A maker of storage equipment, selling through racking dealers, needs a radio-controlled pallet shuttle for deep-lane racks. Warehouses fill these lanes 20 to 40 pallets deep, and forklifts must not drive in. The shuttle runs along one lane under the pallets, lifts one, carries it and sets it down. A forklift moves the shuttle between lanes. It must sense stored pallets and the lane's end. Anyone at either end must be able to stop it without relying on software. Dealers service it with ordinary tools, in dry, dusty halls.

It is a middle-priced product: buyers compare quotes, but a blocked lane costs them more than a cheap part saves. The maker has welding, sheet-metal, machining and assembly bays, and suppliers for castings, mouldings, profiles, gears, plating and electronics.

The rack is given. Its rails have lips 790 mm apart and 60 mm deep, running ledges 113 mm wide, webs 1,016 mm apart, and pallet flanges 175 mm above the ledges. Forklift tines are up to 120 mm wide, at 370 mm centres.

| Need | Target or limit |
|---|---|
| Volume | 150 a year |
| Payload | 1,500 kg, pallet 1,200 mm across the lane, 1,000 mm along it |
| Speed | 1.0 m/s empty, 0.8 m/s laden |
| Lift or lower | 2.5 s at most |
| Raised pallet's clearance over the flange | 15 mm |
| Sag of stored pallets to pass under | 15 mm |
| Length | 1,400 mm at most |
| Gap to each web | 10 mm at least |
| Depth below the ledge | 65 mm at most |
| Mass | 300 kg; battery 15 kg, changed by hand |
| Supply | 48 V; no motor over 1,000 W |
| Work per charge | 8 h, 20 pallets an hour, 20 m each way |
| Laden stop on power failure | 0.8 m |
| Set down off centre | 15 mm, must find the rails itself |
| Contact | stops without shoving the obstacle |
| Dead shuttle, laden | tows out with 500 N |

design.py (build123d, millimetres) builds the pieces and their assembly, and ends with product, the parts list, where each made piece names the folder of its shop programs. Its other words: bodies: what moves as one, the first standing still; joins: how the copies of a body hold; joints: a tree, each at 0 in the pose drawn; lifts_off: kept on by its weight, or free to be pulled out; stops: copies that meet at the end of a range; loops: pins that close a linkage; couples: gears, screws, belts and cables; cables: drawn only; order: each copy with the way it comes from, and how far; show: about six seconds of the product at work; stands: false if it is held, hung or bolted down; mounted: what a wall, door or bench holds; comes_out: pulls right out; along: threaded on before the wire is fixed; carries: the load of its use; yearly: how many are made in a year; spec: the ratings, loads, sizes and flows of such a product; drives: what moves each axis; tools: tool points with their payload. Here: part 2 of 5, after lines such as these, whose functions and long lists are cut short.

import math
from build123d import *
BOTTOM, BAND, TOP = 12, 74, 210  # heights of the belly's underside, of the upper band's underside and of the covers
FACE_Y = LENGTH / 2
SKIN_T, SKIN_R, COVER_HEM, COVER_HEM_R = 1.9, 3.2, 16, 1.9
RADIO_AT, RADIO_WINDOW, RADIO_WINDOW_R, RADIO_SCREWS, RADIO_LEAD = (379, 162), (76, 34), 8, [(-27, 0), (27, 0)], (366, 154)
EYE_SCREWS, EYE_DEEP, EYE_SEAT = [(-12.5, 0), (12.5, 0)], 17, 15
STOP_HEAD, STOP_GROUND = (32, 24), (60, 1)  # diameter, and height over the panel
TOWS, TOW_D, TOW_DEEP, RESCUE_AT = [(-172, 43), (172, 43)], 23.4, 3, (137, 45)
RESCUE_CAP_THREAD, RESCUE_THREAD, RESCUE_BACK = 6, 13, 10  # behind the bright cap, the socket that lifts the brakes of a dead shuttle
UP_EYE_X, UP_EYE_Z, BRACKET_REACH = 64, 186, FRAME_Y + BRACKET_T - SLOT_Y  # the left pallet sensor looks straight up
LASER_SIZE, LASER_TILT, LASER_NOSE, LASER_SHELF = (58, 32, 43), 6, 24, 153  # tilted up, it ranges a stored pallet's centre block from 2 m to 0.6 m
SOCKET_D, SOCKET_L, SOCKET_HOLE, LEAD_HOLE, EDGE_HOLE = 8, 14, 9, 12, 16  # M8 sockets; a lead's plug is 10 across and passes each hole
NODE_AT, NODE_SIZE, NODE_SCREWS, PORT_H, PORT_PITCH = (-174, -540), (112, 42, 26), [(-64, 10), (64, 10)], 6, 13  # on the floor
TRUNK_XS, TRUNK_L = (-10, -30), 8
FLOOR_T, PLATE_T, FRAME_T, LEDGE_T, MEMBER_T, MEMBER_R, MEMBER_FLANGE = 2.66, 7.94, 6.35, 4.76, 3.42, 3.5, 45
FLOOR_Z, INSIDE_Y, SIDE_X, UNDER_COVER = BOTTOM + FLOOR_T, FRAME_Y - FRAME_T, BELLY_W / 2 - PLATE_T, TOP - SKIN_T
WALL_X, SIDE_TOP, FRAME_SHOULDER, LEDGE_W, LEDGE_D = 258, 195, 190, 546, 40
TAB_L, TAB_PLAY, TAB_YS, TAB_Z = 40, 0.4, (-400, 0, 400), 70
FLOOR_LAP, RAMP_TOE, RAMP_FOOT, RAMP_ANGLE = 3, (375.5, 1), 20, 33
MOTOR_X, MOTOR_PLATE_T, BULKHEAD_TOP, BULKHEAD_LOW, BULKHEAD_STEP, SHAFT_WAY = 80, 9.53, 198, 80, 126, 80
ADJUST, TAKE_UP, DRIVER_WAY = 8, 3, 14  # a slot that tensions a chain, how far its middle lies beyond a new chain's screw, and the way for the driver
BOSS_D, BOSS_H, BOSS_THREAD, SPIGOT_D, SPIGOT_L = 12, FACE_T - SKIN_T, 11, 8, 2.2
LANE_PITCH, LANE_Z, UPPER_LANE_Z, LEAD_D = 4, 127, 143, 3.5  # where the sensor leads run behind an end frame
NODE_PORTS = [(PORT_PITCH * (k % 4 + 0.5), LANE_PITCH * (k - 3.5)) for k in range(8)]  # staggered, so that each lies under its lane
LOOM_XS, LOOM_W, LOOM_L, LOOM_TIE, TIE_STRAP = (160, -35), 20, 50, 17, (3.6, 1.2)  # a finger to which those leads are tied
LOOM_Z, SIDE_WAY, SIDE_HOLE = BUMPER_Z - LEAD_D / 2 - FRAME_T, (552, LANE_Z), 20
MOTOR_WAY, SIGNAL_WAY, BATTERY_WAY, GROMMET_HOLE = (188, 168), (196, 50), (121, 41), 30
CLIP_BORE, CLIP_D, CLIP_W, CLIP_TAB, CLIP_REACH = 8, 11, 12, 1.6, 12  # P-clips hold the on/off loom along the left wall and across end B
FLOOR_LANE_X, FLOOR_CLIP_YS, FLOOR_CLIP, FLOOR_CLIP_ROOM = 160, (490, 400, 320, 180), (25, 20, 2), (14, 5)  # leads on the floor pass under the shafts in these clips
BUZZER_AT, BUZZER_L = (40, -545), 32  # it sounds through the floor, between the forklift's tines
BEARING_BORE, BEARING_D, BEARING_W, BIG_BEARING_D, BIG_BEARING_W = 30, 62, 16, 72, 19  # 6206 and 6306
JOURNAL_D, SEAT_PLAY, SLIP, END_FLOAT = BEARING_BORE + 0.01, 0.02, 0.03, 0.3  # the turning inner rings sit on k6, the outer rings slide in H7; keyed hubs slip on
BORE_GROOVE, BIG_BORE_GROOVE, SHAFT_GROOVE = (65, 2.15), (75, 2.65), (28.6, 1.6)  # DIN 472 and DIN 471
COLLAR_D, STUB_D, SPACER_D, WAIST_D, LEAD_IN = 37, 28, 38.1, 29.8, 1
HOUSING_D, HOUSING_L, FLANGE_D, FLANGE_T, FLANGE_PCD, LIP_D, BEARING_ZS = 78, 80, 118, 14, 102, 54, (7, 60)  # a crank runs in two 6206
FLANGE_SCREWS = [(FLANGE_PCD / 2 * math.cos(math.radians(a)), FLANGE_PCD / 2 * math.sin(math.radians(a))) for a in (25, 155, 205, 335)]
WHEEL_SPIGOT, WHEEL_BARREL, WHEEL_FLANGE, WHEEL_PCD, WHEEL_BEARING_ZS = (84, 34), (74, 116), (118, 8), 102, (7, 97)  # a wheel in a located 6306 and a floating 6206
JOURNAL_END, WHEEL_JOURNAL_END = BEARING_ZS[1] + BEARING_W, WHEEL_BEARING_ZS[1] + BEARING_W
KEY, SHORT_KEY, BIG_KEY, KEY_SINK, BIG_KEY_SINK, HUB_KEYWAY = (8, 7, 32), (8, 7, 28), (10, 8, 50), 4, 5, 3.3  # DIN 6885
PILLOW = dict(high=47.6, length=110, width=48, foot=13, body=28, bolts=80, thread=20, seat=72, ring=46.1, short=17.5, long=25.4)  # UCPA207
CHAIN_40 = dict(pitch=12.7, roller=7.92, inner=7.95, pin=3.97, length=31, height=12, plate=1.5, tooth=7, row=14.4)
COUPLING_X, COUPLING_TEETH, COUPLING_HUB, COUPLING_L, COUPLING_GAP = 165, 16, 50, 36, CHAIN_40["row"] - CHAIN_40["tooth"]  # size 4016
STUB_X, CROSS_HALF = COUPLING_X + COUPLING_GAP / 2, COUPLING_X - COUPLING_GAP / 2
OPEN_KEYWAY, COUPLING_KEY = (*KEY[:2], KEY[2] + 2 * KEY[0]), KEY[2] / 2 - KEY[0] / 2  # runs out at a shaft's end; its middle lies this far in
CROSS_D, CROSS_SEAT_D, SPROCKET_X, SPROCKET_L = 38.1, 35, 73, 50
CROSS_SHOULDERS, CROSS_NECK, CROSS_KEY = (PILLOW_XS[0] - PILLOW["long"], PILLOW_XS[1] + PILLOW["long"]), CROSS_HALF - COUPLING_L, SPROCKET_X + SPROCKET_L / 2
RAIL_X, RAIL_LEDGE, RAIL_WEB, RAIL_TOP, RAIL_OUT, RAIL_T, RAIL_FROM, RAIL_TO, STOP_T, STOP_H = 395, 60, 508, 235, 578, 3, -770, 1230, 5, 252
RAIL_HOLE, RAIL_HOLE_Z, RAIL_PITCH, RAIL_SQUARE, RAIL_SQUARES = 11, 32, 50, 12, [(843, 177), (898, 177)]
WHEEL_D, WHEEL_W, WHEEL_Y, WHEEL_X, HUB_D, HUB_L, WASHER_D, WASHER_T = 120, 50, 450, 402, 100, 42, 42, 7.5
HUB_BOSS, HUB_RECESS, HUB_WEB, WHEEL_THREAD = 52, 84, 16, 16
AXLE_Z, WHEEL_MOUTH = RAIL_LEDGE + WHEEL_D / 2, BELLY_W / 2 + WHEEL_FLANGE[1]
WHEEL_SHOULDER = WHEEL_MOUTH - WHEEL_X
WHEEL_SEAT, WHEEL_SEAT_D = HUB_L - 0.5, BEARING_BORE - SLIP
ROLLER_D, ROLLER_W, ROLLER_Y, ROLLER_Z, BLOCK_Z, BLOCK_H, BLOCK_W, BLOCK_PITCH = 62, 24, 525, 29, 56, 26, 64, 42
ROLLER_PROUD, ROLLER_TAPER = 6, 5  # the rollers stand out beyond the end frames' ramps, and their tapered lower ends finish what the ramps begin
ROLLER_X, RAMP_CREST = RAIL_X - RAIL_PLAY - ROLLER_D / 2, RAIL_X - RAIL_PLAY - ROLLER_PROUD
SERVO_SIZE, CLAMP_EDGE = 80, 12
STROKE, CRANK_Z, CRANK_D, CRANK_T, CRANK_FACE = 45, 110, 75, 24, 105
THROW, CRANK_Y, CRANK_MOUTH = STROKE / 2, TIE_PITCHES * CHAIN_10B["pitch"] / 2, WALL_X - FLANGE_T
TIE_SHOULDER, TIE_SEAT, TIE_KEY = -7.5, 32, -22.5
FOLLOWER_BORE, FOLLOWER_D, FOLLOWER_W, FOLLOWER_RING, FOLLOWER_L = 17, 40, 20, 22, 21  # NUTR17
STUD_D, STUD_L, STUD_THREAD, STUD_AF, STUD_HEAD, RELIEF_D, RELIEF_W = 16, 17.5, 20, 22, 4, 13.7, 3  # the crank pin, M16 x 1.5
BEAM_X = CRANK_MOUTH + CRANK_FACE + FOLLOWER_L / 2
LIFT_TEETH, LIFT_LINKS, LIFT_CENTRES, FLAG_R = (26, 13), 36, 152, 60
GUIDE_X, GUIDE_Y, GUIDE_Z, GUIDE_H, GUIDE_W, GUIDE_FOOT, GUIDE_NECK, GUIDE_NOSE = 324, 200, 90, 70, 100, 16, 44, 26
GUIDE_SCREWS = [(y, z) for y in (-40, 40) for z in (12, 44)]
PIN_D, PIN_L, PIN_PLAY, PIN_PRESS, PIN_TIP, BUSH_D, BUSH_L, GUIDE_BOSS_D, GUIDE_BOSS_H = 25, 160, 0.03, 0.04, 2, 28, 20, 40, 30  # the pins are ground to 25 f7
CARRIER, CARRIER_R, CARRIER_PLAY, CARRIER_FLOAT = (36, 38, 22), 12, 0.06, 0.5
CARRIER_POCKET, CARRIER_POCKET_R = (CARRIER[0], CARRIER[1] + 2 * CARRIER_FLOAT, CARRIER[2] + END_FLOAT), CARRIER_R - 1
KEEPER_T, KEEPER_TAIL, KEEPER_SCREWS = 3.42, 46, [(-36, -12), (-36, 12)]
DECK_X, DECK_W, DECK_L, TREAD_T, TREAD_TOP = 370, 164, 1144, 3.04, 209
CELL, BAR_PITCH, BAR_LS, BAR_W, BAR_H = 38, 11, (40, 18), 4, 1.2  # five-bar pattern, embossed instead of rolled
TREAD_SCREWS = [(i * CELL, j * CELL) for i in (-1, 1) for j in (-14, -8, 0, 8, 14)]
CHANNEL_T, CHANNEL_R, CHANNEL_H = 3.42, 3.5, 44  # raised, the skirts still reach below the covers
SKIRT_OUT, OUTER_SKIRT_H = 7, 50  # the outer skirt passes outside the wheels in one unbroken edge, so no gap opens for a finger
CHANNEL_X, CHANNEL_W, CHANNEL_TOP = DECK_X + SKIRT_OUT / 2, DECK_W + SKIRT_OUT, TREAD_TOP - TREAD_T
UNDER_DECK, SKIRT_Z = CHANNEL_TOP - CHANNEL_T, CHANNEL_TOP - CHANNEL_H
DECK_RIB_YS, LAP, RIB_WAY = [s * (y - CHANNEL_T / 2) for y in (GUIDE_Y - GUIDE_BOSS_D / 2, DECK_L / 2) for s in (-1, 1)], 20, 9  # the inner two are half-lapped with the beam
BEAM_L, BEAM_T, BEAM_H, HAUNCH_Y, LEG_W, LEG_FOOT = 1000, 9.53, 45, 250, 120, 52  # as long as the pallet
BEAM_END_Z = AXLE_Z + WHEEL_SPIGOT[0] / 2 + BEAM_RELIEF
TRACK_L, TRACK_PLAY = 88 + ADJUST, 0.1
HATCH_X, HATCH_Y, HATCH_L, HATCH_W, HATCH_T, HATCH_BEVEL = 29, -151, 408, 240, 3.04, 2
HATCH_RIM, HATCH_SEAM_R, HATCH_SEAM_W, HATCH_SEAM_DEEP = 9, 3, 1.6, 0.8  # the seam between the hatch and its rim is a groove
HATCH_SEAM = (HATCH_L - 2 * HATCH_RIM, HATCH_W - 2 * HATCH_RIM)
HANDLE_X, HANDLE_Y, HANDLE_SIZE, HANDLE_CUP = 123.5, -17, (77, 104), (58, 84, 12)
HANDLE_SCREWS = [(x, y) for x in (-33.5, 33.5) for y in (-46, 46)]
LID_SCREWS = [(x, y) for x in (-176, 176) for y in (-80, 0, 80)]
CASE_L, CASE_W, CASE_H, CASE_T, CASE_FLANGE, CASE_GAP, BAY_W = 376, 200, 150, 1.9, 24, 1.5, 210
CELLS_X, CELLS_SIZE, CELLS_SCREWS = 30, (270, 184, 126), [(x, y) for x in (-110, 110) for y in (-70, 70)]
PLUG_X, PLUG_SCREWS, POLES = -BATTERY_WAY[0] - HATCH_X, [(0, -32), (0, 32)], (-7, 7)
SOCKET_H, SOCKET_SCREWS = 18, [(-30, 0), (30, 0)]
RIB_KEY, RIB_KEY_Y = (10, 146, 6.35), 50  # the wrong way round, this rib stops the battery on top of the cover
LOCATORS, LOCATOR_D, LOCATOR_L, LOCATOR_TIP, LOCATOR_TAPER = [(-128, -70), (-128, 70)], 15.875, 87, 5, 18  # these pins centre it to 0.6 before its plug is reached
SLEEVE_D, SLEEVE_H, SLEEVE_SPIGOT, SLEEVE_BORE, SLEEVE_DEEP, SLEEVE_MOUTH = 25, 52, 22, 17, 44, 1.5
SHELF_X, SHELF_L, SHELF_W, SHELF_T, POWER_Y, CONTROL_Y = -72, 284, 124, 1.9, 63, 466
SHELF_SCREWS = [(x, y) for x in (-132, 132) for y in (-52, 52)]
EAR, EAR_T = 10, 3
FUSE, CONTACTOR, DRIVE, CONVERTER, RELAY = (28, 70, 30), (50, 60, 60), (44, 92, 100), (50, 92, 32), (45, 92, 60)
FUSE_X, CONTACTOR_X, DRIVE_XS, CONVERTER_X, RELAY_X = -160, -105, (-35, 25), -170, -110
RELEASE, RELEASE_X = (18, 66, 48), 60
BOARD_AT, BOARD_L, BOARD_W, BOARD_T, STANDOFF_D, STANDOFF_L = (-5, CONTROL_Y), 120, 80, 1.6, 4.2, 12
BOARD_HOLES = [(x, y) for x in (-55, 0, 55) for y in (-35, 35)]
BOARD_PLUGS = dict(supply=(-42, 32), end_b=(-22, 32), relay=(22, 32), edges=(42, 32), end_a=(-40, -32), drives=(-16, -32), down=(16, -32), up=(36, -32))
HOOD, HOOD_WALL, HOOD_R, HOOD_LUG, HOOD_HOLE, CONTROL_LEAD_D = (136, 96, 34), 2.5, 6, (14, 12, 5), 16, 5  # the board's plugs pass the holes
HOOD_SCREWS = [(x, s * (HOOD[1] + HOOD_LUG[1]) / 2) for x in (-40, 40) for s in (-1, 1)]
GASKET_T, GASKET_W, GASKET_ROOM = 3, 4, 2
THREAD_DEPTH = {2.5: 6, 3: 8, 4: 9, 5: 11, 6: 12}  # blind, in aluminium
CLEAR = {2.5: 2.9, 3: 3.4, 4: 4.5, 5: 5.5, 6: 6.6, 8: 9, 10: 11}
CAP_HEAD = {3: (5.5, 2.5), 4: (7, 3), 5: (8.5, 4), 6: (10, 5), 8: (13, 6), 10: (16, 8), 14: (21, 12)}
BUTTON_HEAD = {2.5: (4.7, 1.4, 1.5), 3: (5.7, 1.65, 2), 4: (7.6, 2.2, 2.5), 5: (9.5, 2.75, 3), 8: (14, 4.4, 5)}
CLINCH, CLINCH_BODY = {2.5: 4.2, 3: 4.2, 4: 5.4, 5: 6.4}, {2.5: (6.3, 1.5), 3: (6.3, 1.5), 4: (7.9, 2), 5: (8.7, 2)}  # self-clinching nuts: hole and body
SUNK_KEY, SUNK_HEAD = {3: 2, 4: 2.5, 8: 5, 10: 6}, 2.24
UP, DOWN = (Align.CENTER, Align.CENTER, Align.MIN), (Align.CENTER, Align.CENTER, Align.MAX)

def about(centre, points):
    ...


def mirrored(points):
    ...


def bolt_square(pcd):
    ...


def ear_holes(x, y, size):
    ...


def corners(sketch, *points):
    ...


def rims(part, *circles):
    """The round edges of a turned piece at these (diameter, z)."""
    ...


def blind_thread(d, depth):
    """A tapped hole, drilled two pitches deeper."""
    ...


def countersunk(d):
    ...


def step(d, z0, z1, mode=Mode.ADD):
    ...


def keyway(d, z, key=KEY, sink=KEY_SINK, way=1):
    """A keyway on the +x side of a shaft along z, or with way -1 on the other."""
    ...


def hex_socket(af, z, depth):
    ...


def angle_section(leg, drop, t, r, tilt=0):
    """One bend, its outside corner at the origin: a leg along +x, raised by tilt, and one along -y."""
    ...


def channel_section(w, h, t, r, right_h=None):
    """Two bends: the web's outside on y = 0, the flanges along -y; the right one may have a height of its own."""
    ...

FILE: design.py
# ================================================================ bearing cartridges, shafts and wheels
def make_bearing_housing():  # of a crank
    with BuildPart() as housing:
        step(FLANGE_D, 0, FLANGE_T)
        step(HOUSING_D, 0, HOUSING_L)
        step(BEARING_D + SEAT_PLAY, 0, JOURNAL_END + END_FLOAT, Mode.SUBTRACT)
        Hole(LIP_D / 2)
        chamfer(rims(housing, (FLANGE_D, 0), (HOUSING_D, HOUSING_L), (BEARING_D + SEAT_PLAY, 0)), LEAD_IN)
        step(BORE_GROOVE[0], BEARING_ZS[0] - BORE_GROOVE[1], BEARING_ZS[0], Mode.SUBTRACT)
        with Locations(FLANGE_SCREWS):
            Hole(8 / 2)
    return housing.part


def make_wheel_housing():
    mouth = WHEEL_BEARING_ZS[0]
    with BuildPart() as housing:
        for d, length in (WHEEL_FLANGE, WHEEL_SPIGOT, WHEEL_BARREL):
            step(d, 0, length)
        step(BIG_BEARING_D + SEAT_PLAY, 0, mouth + BIG_BEARING_W, Mode.SUBTRACT)
        Hole((BEARING_D + SEAT_PLAY) / 2)
        chamfer(rims(housing, (WHEEL_FLANGE[0], 0), WHEEL_SPIGOT, WHEEL_BARREL, (BIG_BEARING_D + SEAT_PLAY, 0), (BEARING_D + SEAT_PLAY, mouth + BIG_BEARING_W)), LEAD_IN)
        step(BIG_BORE_GROOVE[0], mouth - BIG_BORE_GROOVE[1], mouth, Mode.SUBTRACT)
        with Locations(bolt_square(WHEEL_PCD)):
            Hole(CLEAR[8] / 2)
    return housing.part


BETWEEN, WHEEL_BETWEEN = (BEARING_ZS[0] + BEARING_W, BEARING_ZS[1]), (WHEEL_BEARING_ZS[0] + BIG_BEARING_W, WHEEL_BEARING_ZS[1])  # the room between two bearings


def spacer(start, end):
    with BuildPart() as tube:
        step(SPACER_D, 0, end - start)
        Hole(BEARING_BORE / 2 + 0.2)
        chamfer(tube.edges().filter_by(GeomType.CIRCLE).group_by(Axis.Z)[-1], 0.5)
    return tube.part


def make_bearing_spacer():
    return spacer(*BETWEEN)


def make_wheel_spacer():
    return spacer(*WHEEL_BETWEEN)


def neck(d, start, end):
    """Turns a length of a 30 mm journal down to d."""
    step(BEARING_BORE + 1, start, end, Mode.SUBTRACT)
    step(d, start, end)


WHEEL_TIP, WHEEL_KEY, JOURNAL_TIP = WHEEL_SHOULDER - WHEEL_SEAT, WHEEL_SHOULDER - WHEEL_SEAT / 2, WHEEL_JOURNAL_END + 6
DRIVEN_TIP = WHEEL_MOUTH - STUB_X
WAIST, WHEEL_WAIST = [(start + 3, end - 3) for start, end in (BETWEEN, WHEEL_BETWEEN)]  # a bearing slides over it to its seat


def wheel_shaft(driven):
    with BuildPart() as shaft:
        step(WHEEL_SEAT_D, WHEEL_TIP, WHEEL_SHOULDER)
        step(COLLAR_D, WHEEL_SHOULDER, WHEEL_BEARING_ZS[0])
        step(JOURNAL_D, WHEEL_BEARING_ZS[0], JOURNAL_TIP)
        chamfer(rims(shaft, (WHEEL_SEAT_D, WHEEL_TIP), (JOURNAL_D, JOURNAL_TIP)), LEAD_IN / 2)
        if driven:
            step(STUB_D - SLIP, JOURNAL_TIP, DRIVEN_TIP)
            chamfer(rims(shaft, (STUB_D - SLIP, DRIVEN_TIP)), LEAD_IN)
            keyway(STUB_D, DRIVEN_TIP - COUPLING_KEY, OPEN_KEYWAY)
        neck(WAIST_D, *WHEEL_WAIST)
        neck(SHAFT_GROOVE[0], WHEEL_JOURNAL_END, WHEEL_JOURNAL_END + SHAFT_GROOVE[1])
        keyway(WHEEL_SEAT_D, WHEEL_KEY)
        with Locations(Location((0, 0, WHEEL_TIP), (180, 0, 0))):
            blind_thread(8, WHEEL_THREAD)
    return shaft.part


def make_driven_wheel_shaft():
    return wheel_shaft(True)


def make_idler_wheel_shaft():
    return wheel_shaft(False)


IDLER_CRANK_TIP, DRIVEN_CRANK_TIP = TIE_SHOULDER - TIE_SEAT, STUB_X - CRANK_MOUTH


def crank(tip):
    with BuildPart() as shaft:
        step(STUB_D - SLIP, tip, TIE_SHOULDER)
        step(JOURNAL_D, TIE_SHOULDER, JOURNAL_END)
        step(COLLAR_D, JOURNAL_END, CRANK_FACE)
        step(CRANK_D, CRANK_FACE - CRANK_T, CRANK_FACE)
        chamfer(rims(shaft, (STUB_D - SLIP, tip), (CRANK_D, CRANK_FACE)), LEAD_IN)
        chamfer(rims(shaft, (JOURNAL_D, TIE_SHOULDER)), LEAD_IN / 2)
        neck(WAIST_D, *WAIST)
        neck(SHAFT_GROOVE[0], BEARING_ZS[0] - SHAFT_GROOVE[1], BEARING_ZS[0])
        keyway(STUB_D, TIE_KEY, SHORT_KEY)
        if tip == DRIVEN_CRANK_TIP:
            keyway(STUB_D, tip + COUPLING_KEY, OPEN_KEYWAY)
        with Locations((-THROW, 0, CRANK_FACE)):
            blind_thread(STUD_D, STUD_THREAD)  # for the crank pin
    return shaft.part


def make_driven_crank():
    return crank(DRIVEN_CRANK_TIP)


def make_idler_crank():
    return crank(IDLER_CRANK_TIP)


def crank_pin_head():
    with BuildSketch() as head:
        RegularPolygon(STUD_AF / 2, 6, major_radius=False)
    return head.sketch


def make_crank_pin():  # clamps the track roller to the crank's face, which is z = 0
    with BuildPart() as pin:
        step(STUD_D, -STUD_L, -RELIEF_W / 2)
        chamfer(rims(pin, (STUD_D, -STUD_L)), LEAD_IN)
        step(RELIEF_D, -RELIEF_W / 2, RELIEF_W / 2)
        step(FOLLOWER_BORE - SLIP, RELIEF_W / 2, FOLLOWER_L)
        extrude(Pos(0, 0, FOLLOWER_L) * crank_pin_head(), amount=STUD_HEAD)
    return pin.part


def make_cross_shaft():  # the same for travel and lift
    stub, seat = STUB_D - SLIP, CROSS_SEAT_D - SLIP
    with BuildPart() as shaft:
        step(stub, -CROSS_HALF, CROSS_HALF)
        step(seat, -CROSS_NECK, CROSS_NECK)
        step(CROSS_D, *sorted(CROSS_SHOULDERS))
        chamfer(rims(shaft, *[(d, s * z) for d, z in ((stub, CROSS_HALF), (seat, CROSS_NECK)) for s in (-1, 1)]), LEAD_IN)
        for s in (-1, 1):
            keyway(CROSS_SEAT_D, CROSS_KEY, BIG_KEY, BIG_KEY_SINK, s)
            keyway(STUB_D, s * (CROSS_HALF - COUPLING_KEY), OPEN_KEYWAY)
    return shaft.part


def make_wheel_washer():
    with BuildPart() as washer:
        step(WASHER_D, 0, WASHER_T)
        chamfer(rims(washer, (WASHER_D, WASHER_T)), LEAD_IN)
        with Locations((0, 0, WASHER_T)):
            countersunk(8)
    return washer.part


def roller_block_outline():
    with BuildSketch() as outline:
        with Locations((SIDE_X - ROLLER_X, 0)):
            Rectangle(32, BLOCK_W, align=(Align.MAX, Align.CENTER))
        fillet(outline.vertices().group_by(Axis.X)[0], 8)
    return outline.sketch


def make_roller_block():
    with BuildPart() as block:
        extrude(roller_block_outline(), amount=BLOCK_H)
        Hole(12 / 2)
        with Locations([Location((SIDE_X - ROLLER_X, s * BLOCK_PITCH / 2, BLOCK_H / 2), (0, 90, 0)) for s in (-1, 1)]):
            blind_thread(8, 16)
    return block.part


# ================================================================ decks and their guides
GUIDE_BACK = WALL_X + PLATE_T - GUIDE_X


def guide_block_outline():
    with BuildSketch() as outline:
        with Locations((GUIDE_BACK, 0)):
            Rectangle(GUIDE_FOOT, GUIDE_W, align=(Align.MIN, Align.CENTER))
            Rectangle(-GUIDE_BACK, GUIDE_NECK, align=(Align.MIN, Align.CENTER))
        Circle(GUIDE_NOSE)
        fillet(corners(outline, *[(x, s * GUIDE_NECK / 2) for x in (GUIDE_BACK + GUIDE_FOOT, -GUIDE_NOSE / 2) for s in (-1, 1)]), 10)
    return outline.sketch


def make_guide_block():  # it floats in its screw holes until the deck's pin has placed it
    with BuildPart() as block:
        extrude(guide_block_outline(), amount=GUIDE_H)
        with BuildSketch():
            RectangleRounded(*CARRIER_POCKET[:2], CARRIER_POCKET_R)
        extrude(amount=CARRIER_POCKET[2], mode=Mode.SUBTRACT)
        Hole(BUSH_D / 2)
        chamfer(rims(block, (BUSH_D, GUIDE_H)), LEAD_IN / 2)
        chamfer(block.faces().sort_by(Axis.Z)[0].inner_wires()[0].edges(), LEAD_IN / 2)
        with Locations([Location((GUIDE_BACK, y, z), (0, -90, 0)) for y, z in GUIDE_SCREWS]):
            Hole(CLEAR[8] / 2, GUIDE_FOOT)
        with Locations([Location((x, y, 0), (180, 0, 0)) for x, y in KEEPER_SCREWS]):
            blind_thread(5, THREAD_DEPTH[5])
    return block.part


def carrier_outline():
    with BuildSketch() as outline:
        RectangleRounded(CARRIER[0] - CARRIER_PLAY, CARRIER[1], CARRIER_R)
    return outline.sketch


def make_bush_carrier():  # greased; a pallet that bears 50 beside the beam presses it with 3.9 kN, 13 MPa on a flank and 8 MPa in the bush
    with BuildPart() as carrier:
        extrude(carrier_outline(), amount=CARRIER[2])
        Hole(BUSH_D / 2)
        chamfer(rims(carrier, (BUSH_D, 0), (BUSH_D, CARRIER[2])), LEAD_IN / 2)
    return carrier.part


def make_carrier_keeper():
    with BuildPart() as keeper:
        with BuildSketch() as outline:
            Rectangle(KEEPER_TAIL, GUIDE_NECK, align=(Align.MAX, Align.CENTER))
            Circle(GUIDE_NOSE)
            fillet(outline.vertices().group_by(Axis.X)[0], 4)
        extrude(amount=KEEPER_T)
        Hole(BUSH_D / 2)
        with Locations(KEEPER_SCREWS):
            Hole(CLEAR[5] / 2)
    return keeper.part


def make_guide_pin():
    with BuildPart() as pin:
        step(PIN_D - PIN_PLAY, -PIN_L, -GUIDE_BOSS_H)
        step(PIN_D + PIN_PRESS, -GUIDE_BOSS_H, 0)
        chamfer(rims(pin, (PIN_D - PIN_PLAY, -PIN_L)), PIN_TIP)
        chamfer(rims(pin, (PIN_D + PIN_PRESS, 0)), LEAD_IN)
    return pin.part


def make_guide_boss():
    with BuildPart() as boss:
        step(GUIDE_BOSS_D, 0, GUIDE_BOSS_H)
        Hole(PIN_D / 2)
        chamfer(boss.edges().filter_by(GeomType.CIRCLE).group_by(Axis.Z)[-1], LEAD_IN)
    return boss.part


def make_deck_channel():
    with BuildPart() as channel:
        with BuildSketch(Plane.XZ):
            add(channel_section(CHANNEL_W, CHANNEL_H, CHANNEL_T, CHANNEL_R, OUTER_SKIRT_H))
        extrude(amount=DECK_L / 2, both=True)
        with Locations(about((DECK_X - CHANNEL_X, 0), TREAD_SCREWS)):
            Hole(CLINCH[4] / 2, CHANNEL_T)
        with Locations([(GUIDE_X - CHANNEL_X, s * GUIDE_Y) for s in (-1, 1)]):
            Hole(3, CHANNEL_T)  # vents the pin's seat
    return channel.part


TRACKS = mirrored([(CRANK_Y + ADJUST / 2, CRANK_Z - THROW)])


def make_deck_beam():
    inner, outer = CRANK_Y - LEG_W / 2, CRANK_Y + LEG_W / 2
    half = [(HAUNCH_Y, UNDER_DECK - BEAM_H), (inner, CRANK_Z), (inner, LEG_FOOT), (outer, LEG_FOOT), (outer, BEAM_END_Z), (BEAM_L / 2, BEAM_END_Z), (BEAM_L / 2, UNDER_DECK)]
    with BuildPart() as beam:
        with BuildSketch() as outline:
            Polygon(*half, *[(-y, z) for y, z in reversed(half)], align=None)
            fillet(corners(outline, *mirrored(half[:4])), 20)
            fillet(corners(outline, *mirrored(half[4:5])), 5)
            with Locations([(y, UNDER_DECK) for y in DECK_RIB_YS[:2]]):
                Rectangle(CHANNEL_T + TAB_PLAY, 2 * LAP, mode=Mode.SUBTRACT)
            with Locations(TRACKS):
                SlotOverall(TRACK_L, FOLLOWER_D + TRACK_PLAY, mode=Mode.SUBTRACT)  # holds the track roller captive
        extrude(amount=BEAM_T)
    return beam.part


def make_deck_rib():  # ties skirts and guide boss to the beam, and shuts the deck's ends
    with BuildPart() as rib:
        with BuildSketch() as outline:
            Rectangle(CHANNEL_W - 2 * CHANNEL_T, CHANNEL_H - CHANNEL_T, align=(Align.CENTER, Align.MAX))
            chamfer(outline.vertices().group_by(Axis.Y)[-1], CHANNEL_R + 1)
            with Locations((BEAM_X - CHANNEL_X, -LAP)):
                Rectangle(BEAM_T + TAB_PLAY, CHANNEL_H, align=(Align.CENTER, Align.MAX), mode=Mode.SUBTRACT)
        extrude(amount=CHANNEL_T)
    return rib.part


def tread_bars():
    """(x, y, angle, length) of each bar. Where a long one would meet an edge or a screw, a short one stands."""
    def fits(centre, way, length):
        ends = [centre + way * (s * length / 2) for s in (-1, 1)]
        nearest = [centre + way * max(-length / 2, min(length / 2, (Vector(screw) - centre).dot(way))) - Vector(screw) for screw in TREAD_SCREWS]
        return all(abs(p.X) < DECK_W / 2 - 11 and abs(p.Y) < DECK_L / 2 - 11 for p in ends) and min(v.length for v in nearest) > 14

    bars, (long, short) = [], BAR_LS
    for i, j in [(i, j) for i in range(-2, 3) for j in range(-15, 16) if (i + j) % 2 == 0]:
        angle = 45 if i % 2 else 135
        way = Vector(1, 0).rotate(Axis.Z, angle)
        for k in range(-2, 3):
            middle = Vector(i * CELL, j * CELL) + Vector(-way.Y, way.X) * (k * BAR_PITCH)
            choices = [(middle, long), *[(middle + way * (s * (long - short) / 2), short) for s in (-1, 1)]]
            bars += [(p.X, p.Y, angle, length) for p, length in choices if fits(p, way, length)][:1]
    return bars


def make_tread_plate():
    bars = tread_bars()
    with BuildPart() as plate:
        with BuildSketch():
            Rectangle(DECK_W, DECK_L)
        extrude(amount=TREAD_T)
        with Locations([(x, y, TREAD_T) for x, y in TREAD_SCREWS]):
            countersunk(4)
        for length in BAR_LS:
            with BuildPart(mode=Mode.PRIVATE) as bar:
                with BuildSketch():
                    Rectangle(length + 2 * BAR_H, BAR_W + 2 * BAR_H)
                extrude(amount=BAR_H, taper=45)
            for z, mode in ((TREAD_T, Mode.ADD), (0, Mode.SUBTRACT)):
                with Locations([Location((x, y, z), angle) for x, y, angle, size in bars if size == length]):
                    add(bar.part, mode=mode, clean=False)
    return plate.part


# ================================================================ battery and electrical plates
HANDLES = mirrored([(HANDLE_X, HANDLE_Y)])


def lid_outline():
    with BuildSketch() as outline:
        RectangleRounded(HATCH_L, HATCH_W, 4)
    return outline.sketch


def make_battery_lid():
    with BuildPart() as lid:
        extrude(lid_outline(), amount=HATCH_T)
        chamfer(lid.edges().group_by(Axis.Z)[-1], HATCH_BEVEL)  # a sagging board rides up it
        with BuildSketch(Plane.XY.offset(HATCH_T)):
            for more, mode in ((HATCH_SEAM_W, Mode.ADD), (-HATCH_SEAM_W, Mode.SUBTRACT)):
                RectangleRounded(HATCH_SEAM[0] + more, HATCH_SEAM[1] + more, HATCH_SEAM_R + more / 2, mode=mode)
        extrude(amount=-HATCH_SEAM_DEEP, mode=Mode.SUBTRACT)
        with BuildSketch():
            with Locations(HANDLES):
                RectangleRounded(HANDLE_CUP[0] + 1, HANDLE_CUP[1] + 1, 6)
        extrude(amount=HATCH_T, mode=Mode.SUBTRACT)
        with Locations([(x, y, HATCH_T) for x, y in LID_SCREWS]):
            countersunk(3)
        with Locations([p for handle in HANDLES for p in about(handle, HANDLE_SCREWS)]):
            Hole(3 / 2)
    return lid.part


def make_battery_tub():
    with BuildPart() as tub:
        with BuildSketch(Plane.YZ):
            add(channel_section(CASE_W, CASE_H, CASE_T, SKIN_R), rotation=180)
        extrude(amount=CASE_L / 2, both=True)
        with Locations(about((CELLS_X, 0), CELLS_SCREWS)):
            Hole(CLEAR[5] / 2)
        with Locations(about((PLUG_X, 0), PLUG_SCREWS)):
            Hole(CLEAR[4] / 2)
        with Locations((PLUG_X, 0)):
            Hole(15)
        with Locations(LOCATORS):
            Hole(SLEEVE_SPIGOT / 2 + 0.1)
    return tub.part


def make_battery_sleeve():  # takes a battery pin; its mouth lies on z = 0
    with BuildPart() as sleeve:
        step(SLEEVE_SPIGOT, 0, CASE_T)
        step(SLEEVE_D, CASE_T, SLEEVE_H)
        step(SLEEVE_BORE, 0, SLEEVE_DEEP, Mode.SUBTRACT)
        chamfer(rims(sleeve, (SLEEVE_BORE, 0)), SLEEVE_MOUTH)
    return sleeve.part


def make_battery_rib():
    with BuildPart() as rib:
        with BuildSketch():
            Rectangle(*RIB_KEY[:2], align=(Align.MAX, Align.MIN))
        extrude(amount=RIB_KEY[2])
    return rib.part


def make_battery_end():  # outside top corner at the origin, flange along +x
    with BuildPart() as end:
        with BuildSketch(Plane.XZ):
            add(angle_section(CASE_FLANGE, CASE_H - CASE_T, CASE_T, CASE_T))
        extrude(amount=CASE_W / 2 - CASE_T, both=True)
        fillet(end.edges().filter_by(Axis.X).group_by(Axis.Z)[0], SKIN_R + 0.3)
        with Locations([(CASE_L / 2 + x, y) for x, y in LID_SCREWS[:3]]):
            Hole(CLINCH[3] / 2, CASE_T)
    return end.part


POWER_UNITS = [(FUSE_X, FUSE), (CONTACTOR_X, CONTACTOR), *[(x, DRIVE) for x in DRIVE_XS], (RELEASE_X, RELEASE)]
CONTROL_UNITS = [(CONVERTER_X, CONVERTER), (RELAY_X, RELAY)]


POWER_NUTS = [p for x, size in POWER_UNITS for p in ear_holes(x, POWER_Y, size)]
CONTROL_NUTS = [p for x, size in CONTROL_UNITS for p in ear_holes(x, CONTROL_Y, size)]
HOOD_NUTS = about(BOARD_AT, HOOD_SCREWS)

def shelf(y, nuts, standoffs=()):
    with BuildPart() as plate:
        with BuildSketch():
            RectangleRounded(SHELF_L, SHELF_W, 5)
        extrude(amount=SHELF_T)
        with Locations(SHELF_SCREWS):
            Hole(CLEAR[5] / 2)
        with Locations(about((-SHELF_X, -y), nuts)):
            Hole(CLINCH[4] / 2)
        for point in about((-SHELF_X, -y), standoffs):
            with Locations(point):
                Hole(STANDOFF_D / 2)
    return plate.part


def make_power_plate():
    return shelf(POWER_Y, POWER_NUTS)


def make_control_plate():
    return shelf(CONTROL_Y, CONTROL_NUTS + HOOD_NUTS, about(BOARD_AT, BOARD_HOLES))


def make_board_hood():  # shuts the controller board in against oil, dust and water; its lugs stand on z = 0
    length, width, high = HOOD
    with BuildPart() as hood:
        with BuildSketch(Plane.XY.offset(GASKET_ROOM)):
            RectangleRounded(length, width, HOOD_R)
        extrude(amount=high - GASKET_ROOM)
        fillet(hood.edges().group_by(Axis.Z)[-1], HOOD_WALL)
        with BuildSketch():
            RectangleRounded(length - 2 * HOOD_WALL, width - 2 * HOOD_WALL, HOOD_R - HOOD_WALL)
        extrude(amount=high - HOOD_WALL, mode=Mode.SUBTRACT)
        with Locations(HOOD_SCREWS):
            Box(*HOOD_LUG, align=UP)
            Hole(CLEAR[4] / 2)
        with Locations(list(BOARD_PLUGS.values())):
            Hole(HOOD_HOLE / 2)
    return hood.part


def make_hood_gasket():  # drawn free; the hood's rim squeezes it by a third
    with BuildPart() as gasket:
        with BuildSketch():
            RectangleRounded(*HOOD[:2], HOOD_R)
            RectangleRounded(HOOD[0] - 2 * GASKET_W, HOOD[1] - 2 * GASKET_W, HOOD_R - GASKET_W, mode=Mode.SUBTRACT)
        extrude(amount=GASKET_T)
    return gasket.part


def make_controller_board():
    with BuildPart() as board:
        with BuildSketch():
            Rectangle(BOARD_L, BOARD_W)
        extrude(amount=BOARD_T)
        with Locations(BOARD_HOLES):
            Hole(3.2 / 2)
    return board.part


# ================================================================ bought: fasteners and bearings
def make_cap_screw(d, length):
    with BuildPart() as screw:
        step(CAP_HEAD[d][0], 0, d)
        step(d, -length, 0)
        chamfer(rims(screw, (CAP_HEAD[d][0], d), (d, -length)), d / 10)
        hex_socket(CAP_HEAD[d][1], d, 0.55 * d)
    return screw.part


def make_button_screw(d, length):
    head, high, key = BUTTON_HEAD[d]
    with BuildPart() as screw:
        with BuildSketch(Plane.XZ):
            with BuildLine():
                Polyline((0.62 * key, high), (0, high), (0, -length), (0.4 * d, -length), (d / 2, d / 10 - length), (d / 2, 0), (head / 2, 0), (head / 2, 0.15 * high))
                RadiusArc((0.62 * key, high), (head / 2, 0.15 * high), 0.6 * head)
            make_face()
        revolve(axis=Axis.Z)
        hex_socket(key, high, 0.6 * high)
    return screw.part


def make_sunk_screw(d, length):
    head = SUNK_HEAD * d
    with BuildPart() as screw:
        Cone(d / 2, head / 2, (head - d) / 2, align=DOWN)
        step(d, -length, 0)
        chamfer(rims(screw, (d, -length)), d / 10)
        hex_socket(SUNK_KEY[d], 0, 0.35 * d)
    return screw.part


def make_set_screw(d, length):
    with BuildPart() as screw:
        step(d, -length, 0)
        chamfer(rims(screw, (d, -length)), 0.6)
        hex_socket(d / 2, 0, 3.9)
    return screw.part


def make_hex_screw(d, af, high, length):
    with BuildPart() as screw:
        with BuildSketch():
            RegularPolygon(af / 2, 6, major_radius=False)
        extrude(amount=high)
        step(d, -length, 0)
        chamfer(rims(screw, (d, -length)), 0.6)
    return screw.part


def make_ring(bore, d, width):
    with BuildPart() as ring:
        step(d, 0, width)
        Hole(bore / 2)
    return ring.part


def make_hex_nut(d, af, high):
    with BuildPart() as nut:
        with BuildSketch():
            RegularPolygon(af / 2, 6, major_radius=False)
            Circle(d / 2, mode=Mode.SUBTRACT)
        extrude(amount=high)
    return nut.part


def make_standoff():
    return make_ring(3, STANDOFF_D, STANDOFF_L)


def make_clinch_nut(d):
    with BuildPart() as nut:
        step(CLINCH_BODY[d][0], 0, CLINCH_BODY[d][1])
        step(CLINCH[d], -0.9, 0)
        Hole(d / 2)
    return nut.part


def make_foot():
    with BuildPart() as foot:
        Cone(8.4, 10, 10, align=DOWN)
    return foot.part


def make_cable_tie():
    """Drawn up round a loom and its finger, in the finger's coordinates."""
    (w, t), length, high = TIE_STRAP, LOOM_L - LOOM_TIE, LANE_Z + LEAD_D / 2 - LOOM_Z
    with BuildPart() as tie:
        with BuildSketch(Plane.YZ) as strap:
            with Locations((LOOM_TIE + length / 2, high / 2)):
                RectangleRounded(length + 2 * t, high + 2 * t, t)
                Rectangle(length, high, mode=Mode.SUBTRACT)
        extrude(strap.sketch, amount=w / 2, both=True)
        with Locations((0, LOOM_TIE + 3.2, high)):
            Box(6.2, 6.4, 4.6, align=UP)
    return tie.part


def make_loom_clip():
    """A rubber-lined P-clip on z = 0; the loom runs along x, and the tab lies toward +y."""
    with BuildPart() as clip:
        with BuildSketch():
            Rectangle(CLIP_W, CLIP_REACH, align=(Align.CENTER, Align.MIN))
            with Locations((0, CLIP_REACH)):
                Circle(CLIP_W / 2)
                Circle(CLEAR[4] / 2, mode=Mode.SUBTRACT)
        extrude(amount=CLIP_TAB)
        with Locations(Location((0, 0, CLIP_D / 2), (0, 90, 0))):
            Cylinder(CLIP_D / 2, CLIP_W)
            Hole(CLIP_BORE / 2)
    return clip.part


def make_floor_clip():
    """The leads run along y, and are pushed in under its arm from +x."""
    (w, h), t = FLOOR_CLIP_ROOM, FLOOR_CLIP[2]
    with BuildPart() as clip:
        Box(*FLOOR_CLIP, align=UP)
        with BuildSketch(Plane.XZ):
            Polygon((-w / 2, t), (-w / 2, t + h), (w / 2, t + h), (w / 2, t + 1), (w / 2 + t, t + h), (w / 2 + t, 2 * t + h), (-w / 2 - t, 2 * t + h), (-w / 2 - t, t), align=None)
        extrude(amount=CLIP_W / 2, both=True)
    return clip.part


def make_key(size, ends=SlotOverall):
    with BuildPart() as key:
        with BuildSketch():
            ends(size[2], size[0])
        extrude(amount=size[1])
        chamfer(key.edges().group_by(Axis.Z)[-1], 0.3)
    return key.part


def make_circlip(groove_d, t, band, lug, gap):
    """band and lug are positive on a shaft and negative in a bore."""
    r = groove_d / 2
    with BuildPart() as clip:
        with BuildSketch():
            with Locations((0, 0.2 * band)):
                Circle(r + 0.8 * band)
            if band > 0:
                Circle(r, mode=Mode.SUBTRACT)
        extrude(amount=t)
        if band < 0:
            add(make_ring(0.1, groove_d, t) - clip.part, mode=Mode.REPLACE)
        with Locations([(s * (gap / 2 + 2), -r - lug / 2) for s in (-1, 1)]):
            Cylinder(abs(lug) / 2 - 0.3, t, align=UP)
            Hole(1)
        Box(gap, groove_d, t, align=(Align.CENTER, Align.MAX, Align.MIN), mode=Mode.SUBTRACT)
    return clip.part


def ball_track(d, width, play=0):
    with Locations((0, 0, width / 2)):
        Torus((BEARING_BORE + d) / 4, 0.3 * width + play, mode=Mode.SUBTRACT if play else Mode.ADD)


def make_bearing_inner(shoulder, d, width):
    with BuildPart() as ring:
        add(make_ring(BEARING_BORE, shoulder, width))
        chamfer(rims(ring, (BEARING_BORE, 0), (BEARING_BORE, width)), 0.6)
        ball_track(d, width)
    return ring.part


def make_bearing_outer(shoulder, d, width):
    with BuildPart() as ring:
        step(d, 0, width)
        chamfer(ring.edges().filter_by(GeomType.CIRCLE), 0.6)
        Hole(shoulder / 2 + 0.05)
        with Locations((0, 0, 0), (0, 0, width)):
            Hole(d / 2 - 5, 0.5)  # the seals lie a little deep
        ball_track(d, width, 0.05)
    return ring.part


def make_pillow_block():
    """Housing and outer ring; the shaft lies along z and the tapped foot toward -x."""
    high, half = PILLOW["high"], PILLOW["length"] / 2
    with BuildPart() as block:
        with BuildSketch():
            Circle(high - 0.1)
            Polygon((0, high - 0.1), (PILLOW["foot"] - high, half), (PILLOW["foot"] - high, -half), (0, 0.1 - high), align=None)
        extrude(amount=PILLOW["body"] / 2, both=True)
        with Locations((-high, 0)):
            Box(PILLOW["foot"], 2 * half, PILLOW["width"], align=(Align.MIN, Align.CENTER, Align.CENTER))
        with Locations(Rot(0, 90, 0)):
            Cylinder(3, high + 7, align=UP)  # grease nipple
        for s in (-1, 1):
            step(PILLOW["seat"] - 4, *sorted((s * 10, s * PILLOW["width"] / 2)), Mode.SUBTRACT)
        Hole(PILLOW["ring"] / 2 + 0.05)
        with Locations([Location((-high, s * PILLOW["bolts"] / 2, 0), (0, -90, 0)) for s in (-1, 1)]):
            Hole(14 / 2, PILLOW["thread"])
    return block.part


PILLOW_GRUBS = [Rot(0, 0, turn) * Location((CROSS_SEAT_D / 2, 0, 7 - PILLOW["long"]), (0, 90, 0)) for turn in (-60, 60)]


def make_pillow_ring():
    with BuildPart() as ring:
        step(PILLOW["ring"], -PILLOW["long"], PILLOW["short"])
        Hole(CROSS_SEAT_D / 2)
        chamfer(ring.edges().filter_by(GeomType.CIRCLE), 0.5)
        with Locations(PILLOW_GRUBS):
            Hole(8 / 2, 8)
    return ring.part


def make_wheel_hub():
    with BuildPart() as hub:
        step(HUB_D, 0, WHEEL_W)
        with Locations((0, 0, 0), (0, 0, WHEEL_W)):
            Hole(HUB_RECESS / 2, (WHEEL_W - HUB_WEB) / 2)
        step(HUB_BOSS, 0, HUB_L)
        Hole(BEARING_BORE / 2)
        chamfer(rims(hub, (BEARING_BORE, 0)), LEAD_IN)
        Box(BEARING_BORE / 2 + HUB_KEYWAY, KEY[0], HUB_L, align=(Align.MIN, Align.CENTER, Align.MIN), mode=Mode.SUBTRACT)
    return hub.part


def make_wheel_tread():
    with BuildPart() as tread:
        step(WHEEL_D, 0, WHEEL_W)
        fillet(tread.edges().filter_by(GeomType.CIRCLE), 2)
        Hole(HUB_D / 2)
    return tread.part


def make_follower_roller():
    with BuildPart() as roller:
        step(FOLLOWER_D, (FOLLOWER_L - FOLLOWER_W) / 2, (FOLLOWER_L + FOLLOWER_W) / 2)
        chamfer(roller.edges().filter_by(GeomType.CIRCLE), 1)
        Hole(FOLLOWER_RING / 2 + 0.05)
    return roller.part


def make_roller_stud():
    with BuildPart() as stud:
        step(12, -20, 0)
        step(22, 0, BLOCK_Z - ROLLER_Z)
        hex_socket(6, BLOCK_Z - ROLLER_Z, 6)
    return stud.part


def make_guide_roller():
    end, taper = BLOCK_Z - ROLLER_Z, ROLLER_TAPER / math.tan(math.radians(RAMP_ANGLE))
    with BuildPart() as roller:
        step(ROLLER_D, end - ROLLER_W, end - taper)
        with Locations((0, 0, end)):
            Cone(ROLLER_D / 2, ROLLER_D / 2 - ROLLER_TAPER, taper, align=DOWN)
        fillet(rims(roller, (ROLLER_D, end - ROLLER_W)), 2)
        Hole(22.1 / 2)
    return roller.part


# ================================================================ bought: chains, sprockets and gearmotors
def pitch_radius(chain, teeth):
    return chain["pitch"] / 2 / math.sin(math.pi / teeth)


def make_sprocket(chain, teeth, bore, key, hub, length, keys=1, flag=False):
    """Teeth centred on z = 0, hub toward +z; a tooth gap, the keyway and a set screw lie on +x."""
    r, t, seat = pitch_radius(chain, teeth), chain["tooth"], 0.505 * chain["roller"]
    tip, root, half = r + 0.22 * chain["pitch"], r - 0.28 * chain["pitch"], math.radians(70 - 45 / teeth)
    end = Vector(r - seat * math.cos(half), seat * math.sin(half))
    out = end + Vector(math.sin(half), math.cos(half)) * (0.55 * chain["pitch"])
    with BuildPart() as sprocket:
        with BuildSketch(Plane.XZ):
            Polygon((0, -t / 2), (root, -t / 2), (tip, 2 - t / 2), (tip, t / 2 - 2), (root, t / 2), (hub / 2, t / 2), (hub / 2, length - t / 2), (0, length - t / 2), align=None)
        revolve(axis=Axis.Z)
        with BuildSketch(mode=Mode.PRIVATE) as gap:
            with BuildLine():
                ThreePointArc(end, (r - seat, 0), (end.X, -end.Y))
                Polyline((end.X, -end.Y), (out.X, -out.Y), out, end)
            make_face()
        with BuildSketch(Plane.XY.offset(-t / 2)):
            with PolarLocations(0, teeth):
                add(gap.sketch)
        extrude(amount=t, mode=Mode.SUBTRACT)
        Hole(bore / 2)
        chamfer(rims(sprocket, (bore, -t / 2), (bore, length - t / 2)), 0.5)
        with PolarLocations(0, keys):
            Box(bore / 2 + HUB_KEYWAY, key, 3 * length, align=(Align.MIN, Align.CENTER, Align.CENTER), mode=Mode.SUBTRACT)
        with Locations(Location((hub / 2, 0, SET_SCREW_Z), (0, 90, 0))):
            Hole(6 / 2, hub / 2)
        if flag:
            with Locations((0, -FLAG_R)):
                Hole(8 / 2)
    return sprocket.part


SET_SCREW_Z, SET_SCREW_L = 14, 10


def chain_pins(chain, n1, n2, centres, links):
    """The pins of a closed chain round sprocket 1 at the origin and sprocket 2 on +x; one lies on top of sprocket 1."""
    r1, r2 = pitch_radius(chain, n1), pitch_radius(chain, n2)
    a = math.asin((r1 - r2) / centres)
    wrap2 = n2 * (0.5 - a / math.pi)
    run = (links - wrap2 - n1 * (0.5 + a / math.pi)) / 2
    on = lambda x, r, angle: Vector(x + r * math.sin(angle), r * math.cos(angle))
    pins = []
    for s in [(k - a * n1 / math.tau) % links for k in range(links)]:
        if s < run:
            pins.append(on(0, r1, a) + (on(centres, r2, a) - on(0, r1, a)) * (s / run))
        elif s < run + wrap2:
            pins.append(on(centres, r2, a + (s - run) * math.tau / n2))
        elif s < 2 * run + wrap2:
            pins.append(on(centres, r2, math.pi - a) + (on(0, r1, math.pi - a) - on(centres, r2, math.pi - a)) * ((s - run - wrap2) / run))
        else:
            pins.append(on(0, r1, math.pi - a + (s - 2 * run - wrap2) * math.tau / n1))
    return pins


def make_chain(chain, n1, n2, centres, links):
    pins, pitch = chain_pins(chain, n1, n2, centres, links), chain["pitch"]
    ends = [(-pitch / 2, 0), (pitch / 2, 0)]
    with BuildPart() as inner:
        with BuildSketch(Plane.XY.offset(chain["inner"] / 2), Plane.XY.offset(-chain["over"] / 2)):
            SlotCenterToCenter(pitch, chain["height"])
        extrude(amount=(chain["over"] - chain["inner"]) / 2)
        with Locations(ends):
            Cylinder(chain["roller"] / 2, chain["inner"])
            Hole(chain["pin"] / 2 + 0.04)
    with BuildPart() as outer:
        with BuildSketch(Plane.XY.offset(chain["over"] / 2 + 0.05), Plane.XY.offset(-chain["over"] / 2 - 0.05 - chain["plate"])):
            SlotCenterToCenter(pitch, 0.9 * chain["height"])
        extrude(amount=chain["plate"])
        with Locations(ends):
            Cylinder(chain["pin"] / 2, chain["length"])
    places = [Location((p + q) / 2, math.degrees(math.atan2(q.Y - p.Y, q.X - p.X))) for p, q in zip(pins, pins[1:] + pins[:1])]
    return Part(Compound([(outer if k % 2 else inner).part.solid().moved(place) for k, place in enumerate(places)]).wrapped)


def make_coupling_chain():
    chain = CHAIN_40
    r, middle, cheek = pitch_radius(chain, COUPLING_TEETH), chain["row"] - chain["inner"], (chain["row"] + chain["inner"]) / 2
    with BuildPart() as ring:
        with BuildSketch(mode=Mode.PRIVATE) as plates:
            RegularPolygon(r + chain["height"] / 2, COUPLING_TEETH)
            RegularPolygon(r - chain["height"] / 2, COUPLING_TEETH, mode=Mode.SUBTRACT)
        for z, t in ((-middle / 2, middle), (cheek, 2 * chain["plate"]), (-cheek, -2 * chain["plate"])):
            extrude(Pos(0, 0, z) * plates.sketch, amount=t)
        with PolarLocations(r, COUPLING_TEETH):
            Cylinder(chain["roller"] / 2, 2 * cheek)
            Cylinder(chain["pin"] / 2, chain["length"])
    return ring.part


def make_gearmotor(gear):
    """Planetary gearbox, servo motor and spring brake; the flange lies on z = 0, the plugs on +x."""
    back = -gear["length"] - gear["motor"]
    with BuildPart() as case:
        with BuildSketch():
            RectangleRounded(gear["size"], gear["size"], 8)
        extrude(amount=-20)
        step(gear["size"] - 4, 30 - gear["length"], -20)
        with BuildSketch(Plane.XY.offset(-gear["length"])):
            RectangleRounded(SERVO_SIZE + 8, SERVO_SIZE + 8, 8)
        extrude(amount=30)
        with BuildSketch(Plane.XY.offset(back)):
            Rectangle(SERVO_SIZE, SERVO_SIZE)
            chamfer(vertices(), 9)
        extrude(amount=gear["motor"])
        with Locations((SERVO_SIZE / 2 + 8, 0, -MOTOR_X - MOTOR_WAY[0])):
            Box(16, 30, 24)
        step(gear["pilot"], 0, 3)
        step(gear["shaft"] + 8.1, -40, 3, Mode.SUBTRACT)
        with Locations(bolt_square(gear["pcd"])):
            Hole(gear["screw"] / 2, 20)
    return case.part


def make_gearmotor_shaft(gear):
    shoulder = SPROCKET_X + SPROCKET_L - gear["chain"]["tooth"] - MOTOR_X
    tip = shoulder + gear["pinion"]
    with BuildPart() as shaft:
        step(gear["shaft"] + 8, -40, shoulder)
        step(gear["shaft"], shoulder, tip)
        chamfer(rims(shaft, (gear["shaft"], tip)), LEAD_IN)
        with BuildSketch(Plane((0, 0, (shoulder + tip) / 2), x_dir=(0, 0, 1), z_dir=(1, 0, 0))):
            SlotOverall(gear["pinion"] - 4, gear["key"])
        extrude(amount=gear["shaft"] / 2 + 3)  # its key
    return shaft.part


# ================================================================ bought: electrical units
TAG_PITCH, TAG_L = 5.5, 37  # a button's terminals


def make_button_body():
    with BuildPart() as body:
        step(25, 0, 2.2)
        chamfer(rims(body, (25, 2.2)), 0.8)
        step(22, -16, 0)
        step(20, -30, -16)
        with GridLocations(0, TAG_PITCH, 1, 3):
            Box(2.8, 0.5, TAG_L, align=DOWN)
        step(19.4, -0.3, 2.2, Mode.SUBTRACT)
        step(10, -0.3, 2.5)
        fillet(rims(body, (10, 2.5)), 0.4)
    return body.part


def make_button_ring():
    with BuildPart() as ring:
        step(19.4, -0.3, 2)
        Hole(5)
    return ring.part


def make_stop_button():  # its collar clamps the yellow ground to the panel
    (d, high), ground = STOP_HEAD, STOP_GROUND[1]
    with BuildPart() as body:
        step(25, ground, 10)
        step(d, 10, high)
        fillet(rims(body, (d, high)), 4)
        step(22, -16, ground)
        step(20, -30, -16)
        with GridLocations(0, TAG_PITCH, 1, 3):
            Box(2.8, 0.5, TAG_L, align=DOWN)
    return body.part


def make_photo_sensor():
    with BuildPart() as sensor:
        with BuildSketch():
            RectangleRounded(34, 13, 2)
        extrude(amount=EYE_DEEP)
        step(SOCKET_D, -SOCKET_L, 0)
        with Locations([(x, y, EYE_DEEP) for x, y in EYE_SCREWS]):
            CounterBoreHole(CLEAR[3] / 2, 3.1, EYE_DEEP - EYE_SEAT)
        with Locations((4, 0, EYE_DEEP)):
            Hole(4, 1)
    return sensor.part


def make_lens(d):
    with BuildPart() as lens:
        step(d, -1, 0.4)
    return lens.part


LASER_LENS_X, LASER_SINK, LASER_SOCKET = -15, 7, LASER_SIZE[2] + 10


def make_laser_sensor():
    """Its lens faces +z on z = 0; it is screwed down through two counterbored holes in its case."""
    w, h, deep = LASER_SIZE
    with BuildPart() as sensor:
        with BuildSketch():
            RectangleRounded(w, h, 3)
        extrude(amount=-deep)
        step(SOCKET_D, -LASER_SOCKET, 0)
        with Locations((LASER_LENS_X, 0)):
            Hole(6, 1)
        with Locations((10, 0)):
            Box(26, 12, 2, mode=Mode.SUBTRACT)
        with Locations([Location((x, h / 2, -LASER_NOSE - BRACKET_REACH), (-90, 0, 0)) for x, y in EYE_SCREWS]):
            CounterBoreHole(CLEAR[3] / 2, 3.1, LASER_SINK)
    return sensor.part


def make_radio():
    with BuildPart() as radio:
        with BuildSketch():
            RectangleRounded(44, 26, 3)
        extrude(amount=13)
        with BuildSketch():
            SlotOverall(64, 10)
        extrude(amount=EAR_T)
        with Locations(RADIO_SCREWS):
            Hole(CLEAR[3] / 2)
        with Locations(Vector(RADIO_LEAD) - Vector(RADIO_AT)):
            Cylinder(SOCKET_D / 2, SOCKET_L, align=DOWN)
    return radio.part


def make_buzzer():
    with BuildPart() as buzzer:
        step(26, 0, 3)
        fillet(rims(buzzer, (26, 3)), 2)
        step(22, -18, 0)
        step(20, -BUZZER_L, -18)
    return buzzer.part


def make_rescue_cap():
    with BuildPart() as plug:
        step(26, 0, 3)
        fillet(rims(plug, (26, 3)), 2)
        step(22, -RESCUE_CAP_THREAD, 0)
    return plug.part


def make_rescue_socket():
    """It is screwed into the belly plate from behind; its keyed mouth faces -z."""
    with BuildPart() as socket:
        step(22, -RESCUE_THREAD, 0)
        step(25, 0, 2)
        with BuildSketch():
            RegularPolygon(17 / 2, 6, major_radius=False)
        extrude(amount=RESCUE_BACK)
        step(12, -RESCUE_THREAD, -3, Mode.SUBTRACT)
        with Locations((0, 0, -3)):
            with PolarLocations(2.5, 4, 45):
                Cylinder(0.5, 6, align=DOWN)
            with Locations((0, 6)):
                Box(1.5, 2, 8, align=DOWN)
    return socket.part


def make_tow_plug():
    with BuildPart() as plug:
        step(TOW_D - 0.4, 0, TOW_DEEP)
        step(16, -12, 0)
        hex_socket(6, TOW_DEEP, 5)
    return plug.part


def make_bus_node():
    length, width, high = NODE_SIZE
    with BuildPart() as node:
        with BuildSketch():
            RectangleRounded(length, width, 4)
        extrude(amount=high)
        with Locations(NODE_SCREWS):
            Box(18, 14, EAR_T, align=UP)
            Hole(CLEAR[5] / 2)
        with Locations(mirrored(NODE_PORTS)):
            Cylinder(5, high + PORT_H, align=UP)  # M8 sockets, open to the top
        with Locations([Location((x, 0, SIGNAL_WAY[1] - FLOOR_Z - BOSS_H), (-90, 0, 0)) for x in TRUNK_XS]):
            Cylinder(7, width / 2 + TRUNK_L, align=UP)  # M12 sockets
    return node.part


def make_unit(size, sockets, screw=4):
    """A cased unit with a screw lug at each end and keyed sockets on top, at these (x, y)."""
    with BuildPart() as unit:
        with BuildSketch():
            RectangleRounded(*size[:2], 3)
        extrude(amount=size[2] - 6)
        Box(16, size[1] + 2 * EAR, EAR_T, align=UP)
        with Locations(ear_holes(0, 0, size)):
            Hole(CLEAR[screw] / 2)
        with Locations(sockets):
            Box(12, 11, size[2], align=UP)
    return unit.part


FUSE_PINS = dict(battery=(0, -24), load=(0, 0), control=(0, 24))
CONTACTOR_PINS = dict(line=(-13, -22), load=(13, -22), coil=(-13, 20), mirror=(13, 20))
DRIVE_PINS = dict(plus=(-10, -39), plus_on=(10, -39), minus=(-10, -26), minus_on=(10, -26), motor=(-10, -13), resistor=(10, -13), encoder=(-10, 0), brake=(10, 0),
                  logic=(-10, 13), logic_on=(10, 13), safe=(-10, 26), safe_on=(10, 26), bus=(-10, 39), bus_on=(10, 39))
CONVERTER_PINS = dict(plus=(-12, 10), minus=(-12, -36), drives=(12, -36), board=(-12, 24), relay=(12, 10))
RELAY_PINS = dict(end_a=(0, -38), coil=(-14, -22), mirror=(0, -22), drives=(14, -22), edges=(14, -6), board=(14, 10), supply=(-14, 10), end_b=(0, 38))
RELEASE_PINS = dict(end_a=(0, -24), end_b=(0, -8), lift=(0, 8), travel=(0, 24))
RESISTOR_PINS = dict(link=(0, -20))


def make_proximity_switch():
    with BuildPart() as switch:
        step(12, -45, 0)
        step(9, -51, -45)
    return switch.part


def make_grommet(hole, bore, panel, lip):
    with BuildPart() as grommet:
        step(hole + lip, -lip, 0)
        step(hole + lip, panel, panel + lip)
        fillet(grommet.edges().filter_by(GeomType.CIRCLE), lip / 4)
        step(hole, 0, panel)
        Hole(bore / 2)
    return grommet.part


def make_cells():
    with BuildPart() as cells:
        Box(*CELLS_SIZE, align=UP)
        fillet(cells.edges().filter_by(Axis.Z), 6)
        with Locations(CELLS_SCREWS):
            Hole(5 / 2, 10)
    return cells.part


PLUG_H = TOP - CASE_H - FLOOR_Z - BOSS_H - SOCKET_H - 1


def make_battery_plug():
    """The live half: its contacts are sleeves, sunk out of a finger's reach."""
    with BuildPart() as plug:
        Box(34, 78, PLUG_H, align=DOWN)
        step(28, 0, 10)
        with Locations([Location((x, 0, -PLUG_H), (180, 0, 0)) for x in POLES]):
            CounterSinkHole(3, 4, 12, 90)
        with Locations(Location((0, 9, -PLUG_H), (180, 0, 0))):
            CounterSinkHole(2.1, 3.1, 14, 90)
        with Locations(PLUG_SCREWS):
            Hole(4 / 2)
    return plug.part


def make_battery_socket():
    with BuildPart() as socket:
        Box(40, 44, SOCKET_H, align=UP)
        Box(74, 16, EAR_T, align=UP)
        with Locations(SOCKET_SCREWS):
            Hole(CLEAR[5] / 2)
        with Locations([(x, 0, SOCKET_H) for x in POLES]):
            Cylinder(3, 11, align=UP)
        with Locations((0, 9, SOCKET_H)):
            Cylinder(2, 13, align=UP)  # keys the plug and leads it in
        chamfer(rims(socket, (6, SOCKET_H + 11), (4, SOCKET_H + 13)), 1)
    return socket.part


def make_handle():
    w, d, deep = HANDLE_CUP
    with BuildPart() as handle:
        with BuildSketch():
            RectangleRounded(*HANDLE_SIZE, 5)
        extrude(amount=1)
        with BuildSketch():
            RectangleRounded(w, d, 6)
        extrude(amount=-deep)
        with BuildSketch(Plane.XY.offset(1)):
            RectangleRounded(w - 2, d - 2, 5)
        extrude(amount=-deep, mode=Mode.SUBTRACT)
        with BuildSketch(Plane.XY.offset(1 - deep)):
            with Locations((3, 0)):
                RectangleRounded(w - 16, d - 12, 12)
                RectangleRounded(w - 28, d - 24, 6, mode=Mode.SUBTRACT)
        extrude(amount=7)
        with Locations(HANDLE_SCREWS):
            Hole(CLEAR[3] / 2)
    return handle.part


# ================================================================ the rack that it runs in
def make_rail():
    x0, x1, t, foot = RAIL_X, RAIL_WEB, RAIL_T, 0
    with BuildPart() as rail:
        with BuildSketch(Plane.XZ) as section:
            Polygon((x0, foot), (x0 + t, foot), (x0 + t, RAIL_LEDGE - t), (x1 + t, RAIL_LEDGE - t), (x1 + t, RAIL_TOP - t), (RAIL_OUT, RAIL_TOP - t), (RAIL_OUT, RAIL_TOP), (x1, RAIL_TOP), (x1, RAIL_LEDGE), (x0, RAIL_LEDGE), align=None)
            fillet(corners(section, (x0, RAIL_LEDGE), (x1 + t, RAIL_LEDGE - t), (x1, RAIL_TOP)), 2 + t)
            fillet(corners(section, (x0 + t, RAIL_LEDGE - t), (x1, RAIL_LEDGE), (x1 + t, RAIL_TOP - t)), 2)
        extrude(amount=(RAIL_TO - RAIL_FROM) / 2, both=True)
        with BuildSketch(Plane.YZ):
            with Locations((0, RAIL_HOLE_Z)), GridLocations(RAIL_PITCH, 0, (RAIL_TO - RAIL_FROM) // RAIL_PITCH, 1):
                Circle(RAIL_HOLE / 2)
            with Locations(mirrored(RAIL_SQUARES)):
                Rectangle(RAIL_SQUARE, RAIL_SQUARE)
        extrude(amount=RAIL_OUT, mode=Mode.SUBTRACT)
    return rail.part


def make_rail_stop():
    with BuildPart() as stop:
        Box(RAIL_OUT - RAIL_X, STOP_T, STOP_H, align=UP)
        fillet(stop.edges().filter_by(Axis.Y).group_by(Axis.Z)[-1], 8)
    return stop.part


# ================================================================ where each copy stands
HALF_TURNS = [Location(), Rot(0, 0, 180)]
FLIP, BACK = Rot(180, 0, 0), Rot(0, 180, 0)


def twice(*places):
    """At end A or on the right, then turned half round."""
    return [turn * place for turn in HALF_TURNS for place in places]


def face(point=(0, 0), y=FACE_Y):
    return Location(Plane.XZ.offset(y)) * Pos(*point)


def behind(point, y=INSIDE_Y):
    return face(point, y) * BACK


def side(x, point=(0, 0)):
    return Location(Plane.YZ.offset(x)) * Pos(*point)


def axle(x, y, z, way=1):
    """z along the axle, x up."""
    return Location(Plane((x, y, z), x_dir=(0, 0, 1), z_dir=(way, 0, 0)))


def key_on(shaft, d, z, sink=KEY_SINK, way=1):
    return shaft * Location(Plane((way * (d / 2 - sink), 0, z), x_dir=(0, 0, 1), z_dir=(way, 0, 0)))


def chain_at(x, y, z, way):
    return Location(Plane((x, y, z), x_dir=(0, way, 0), z_dir=(way, 0, 0)))
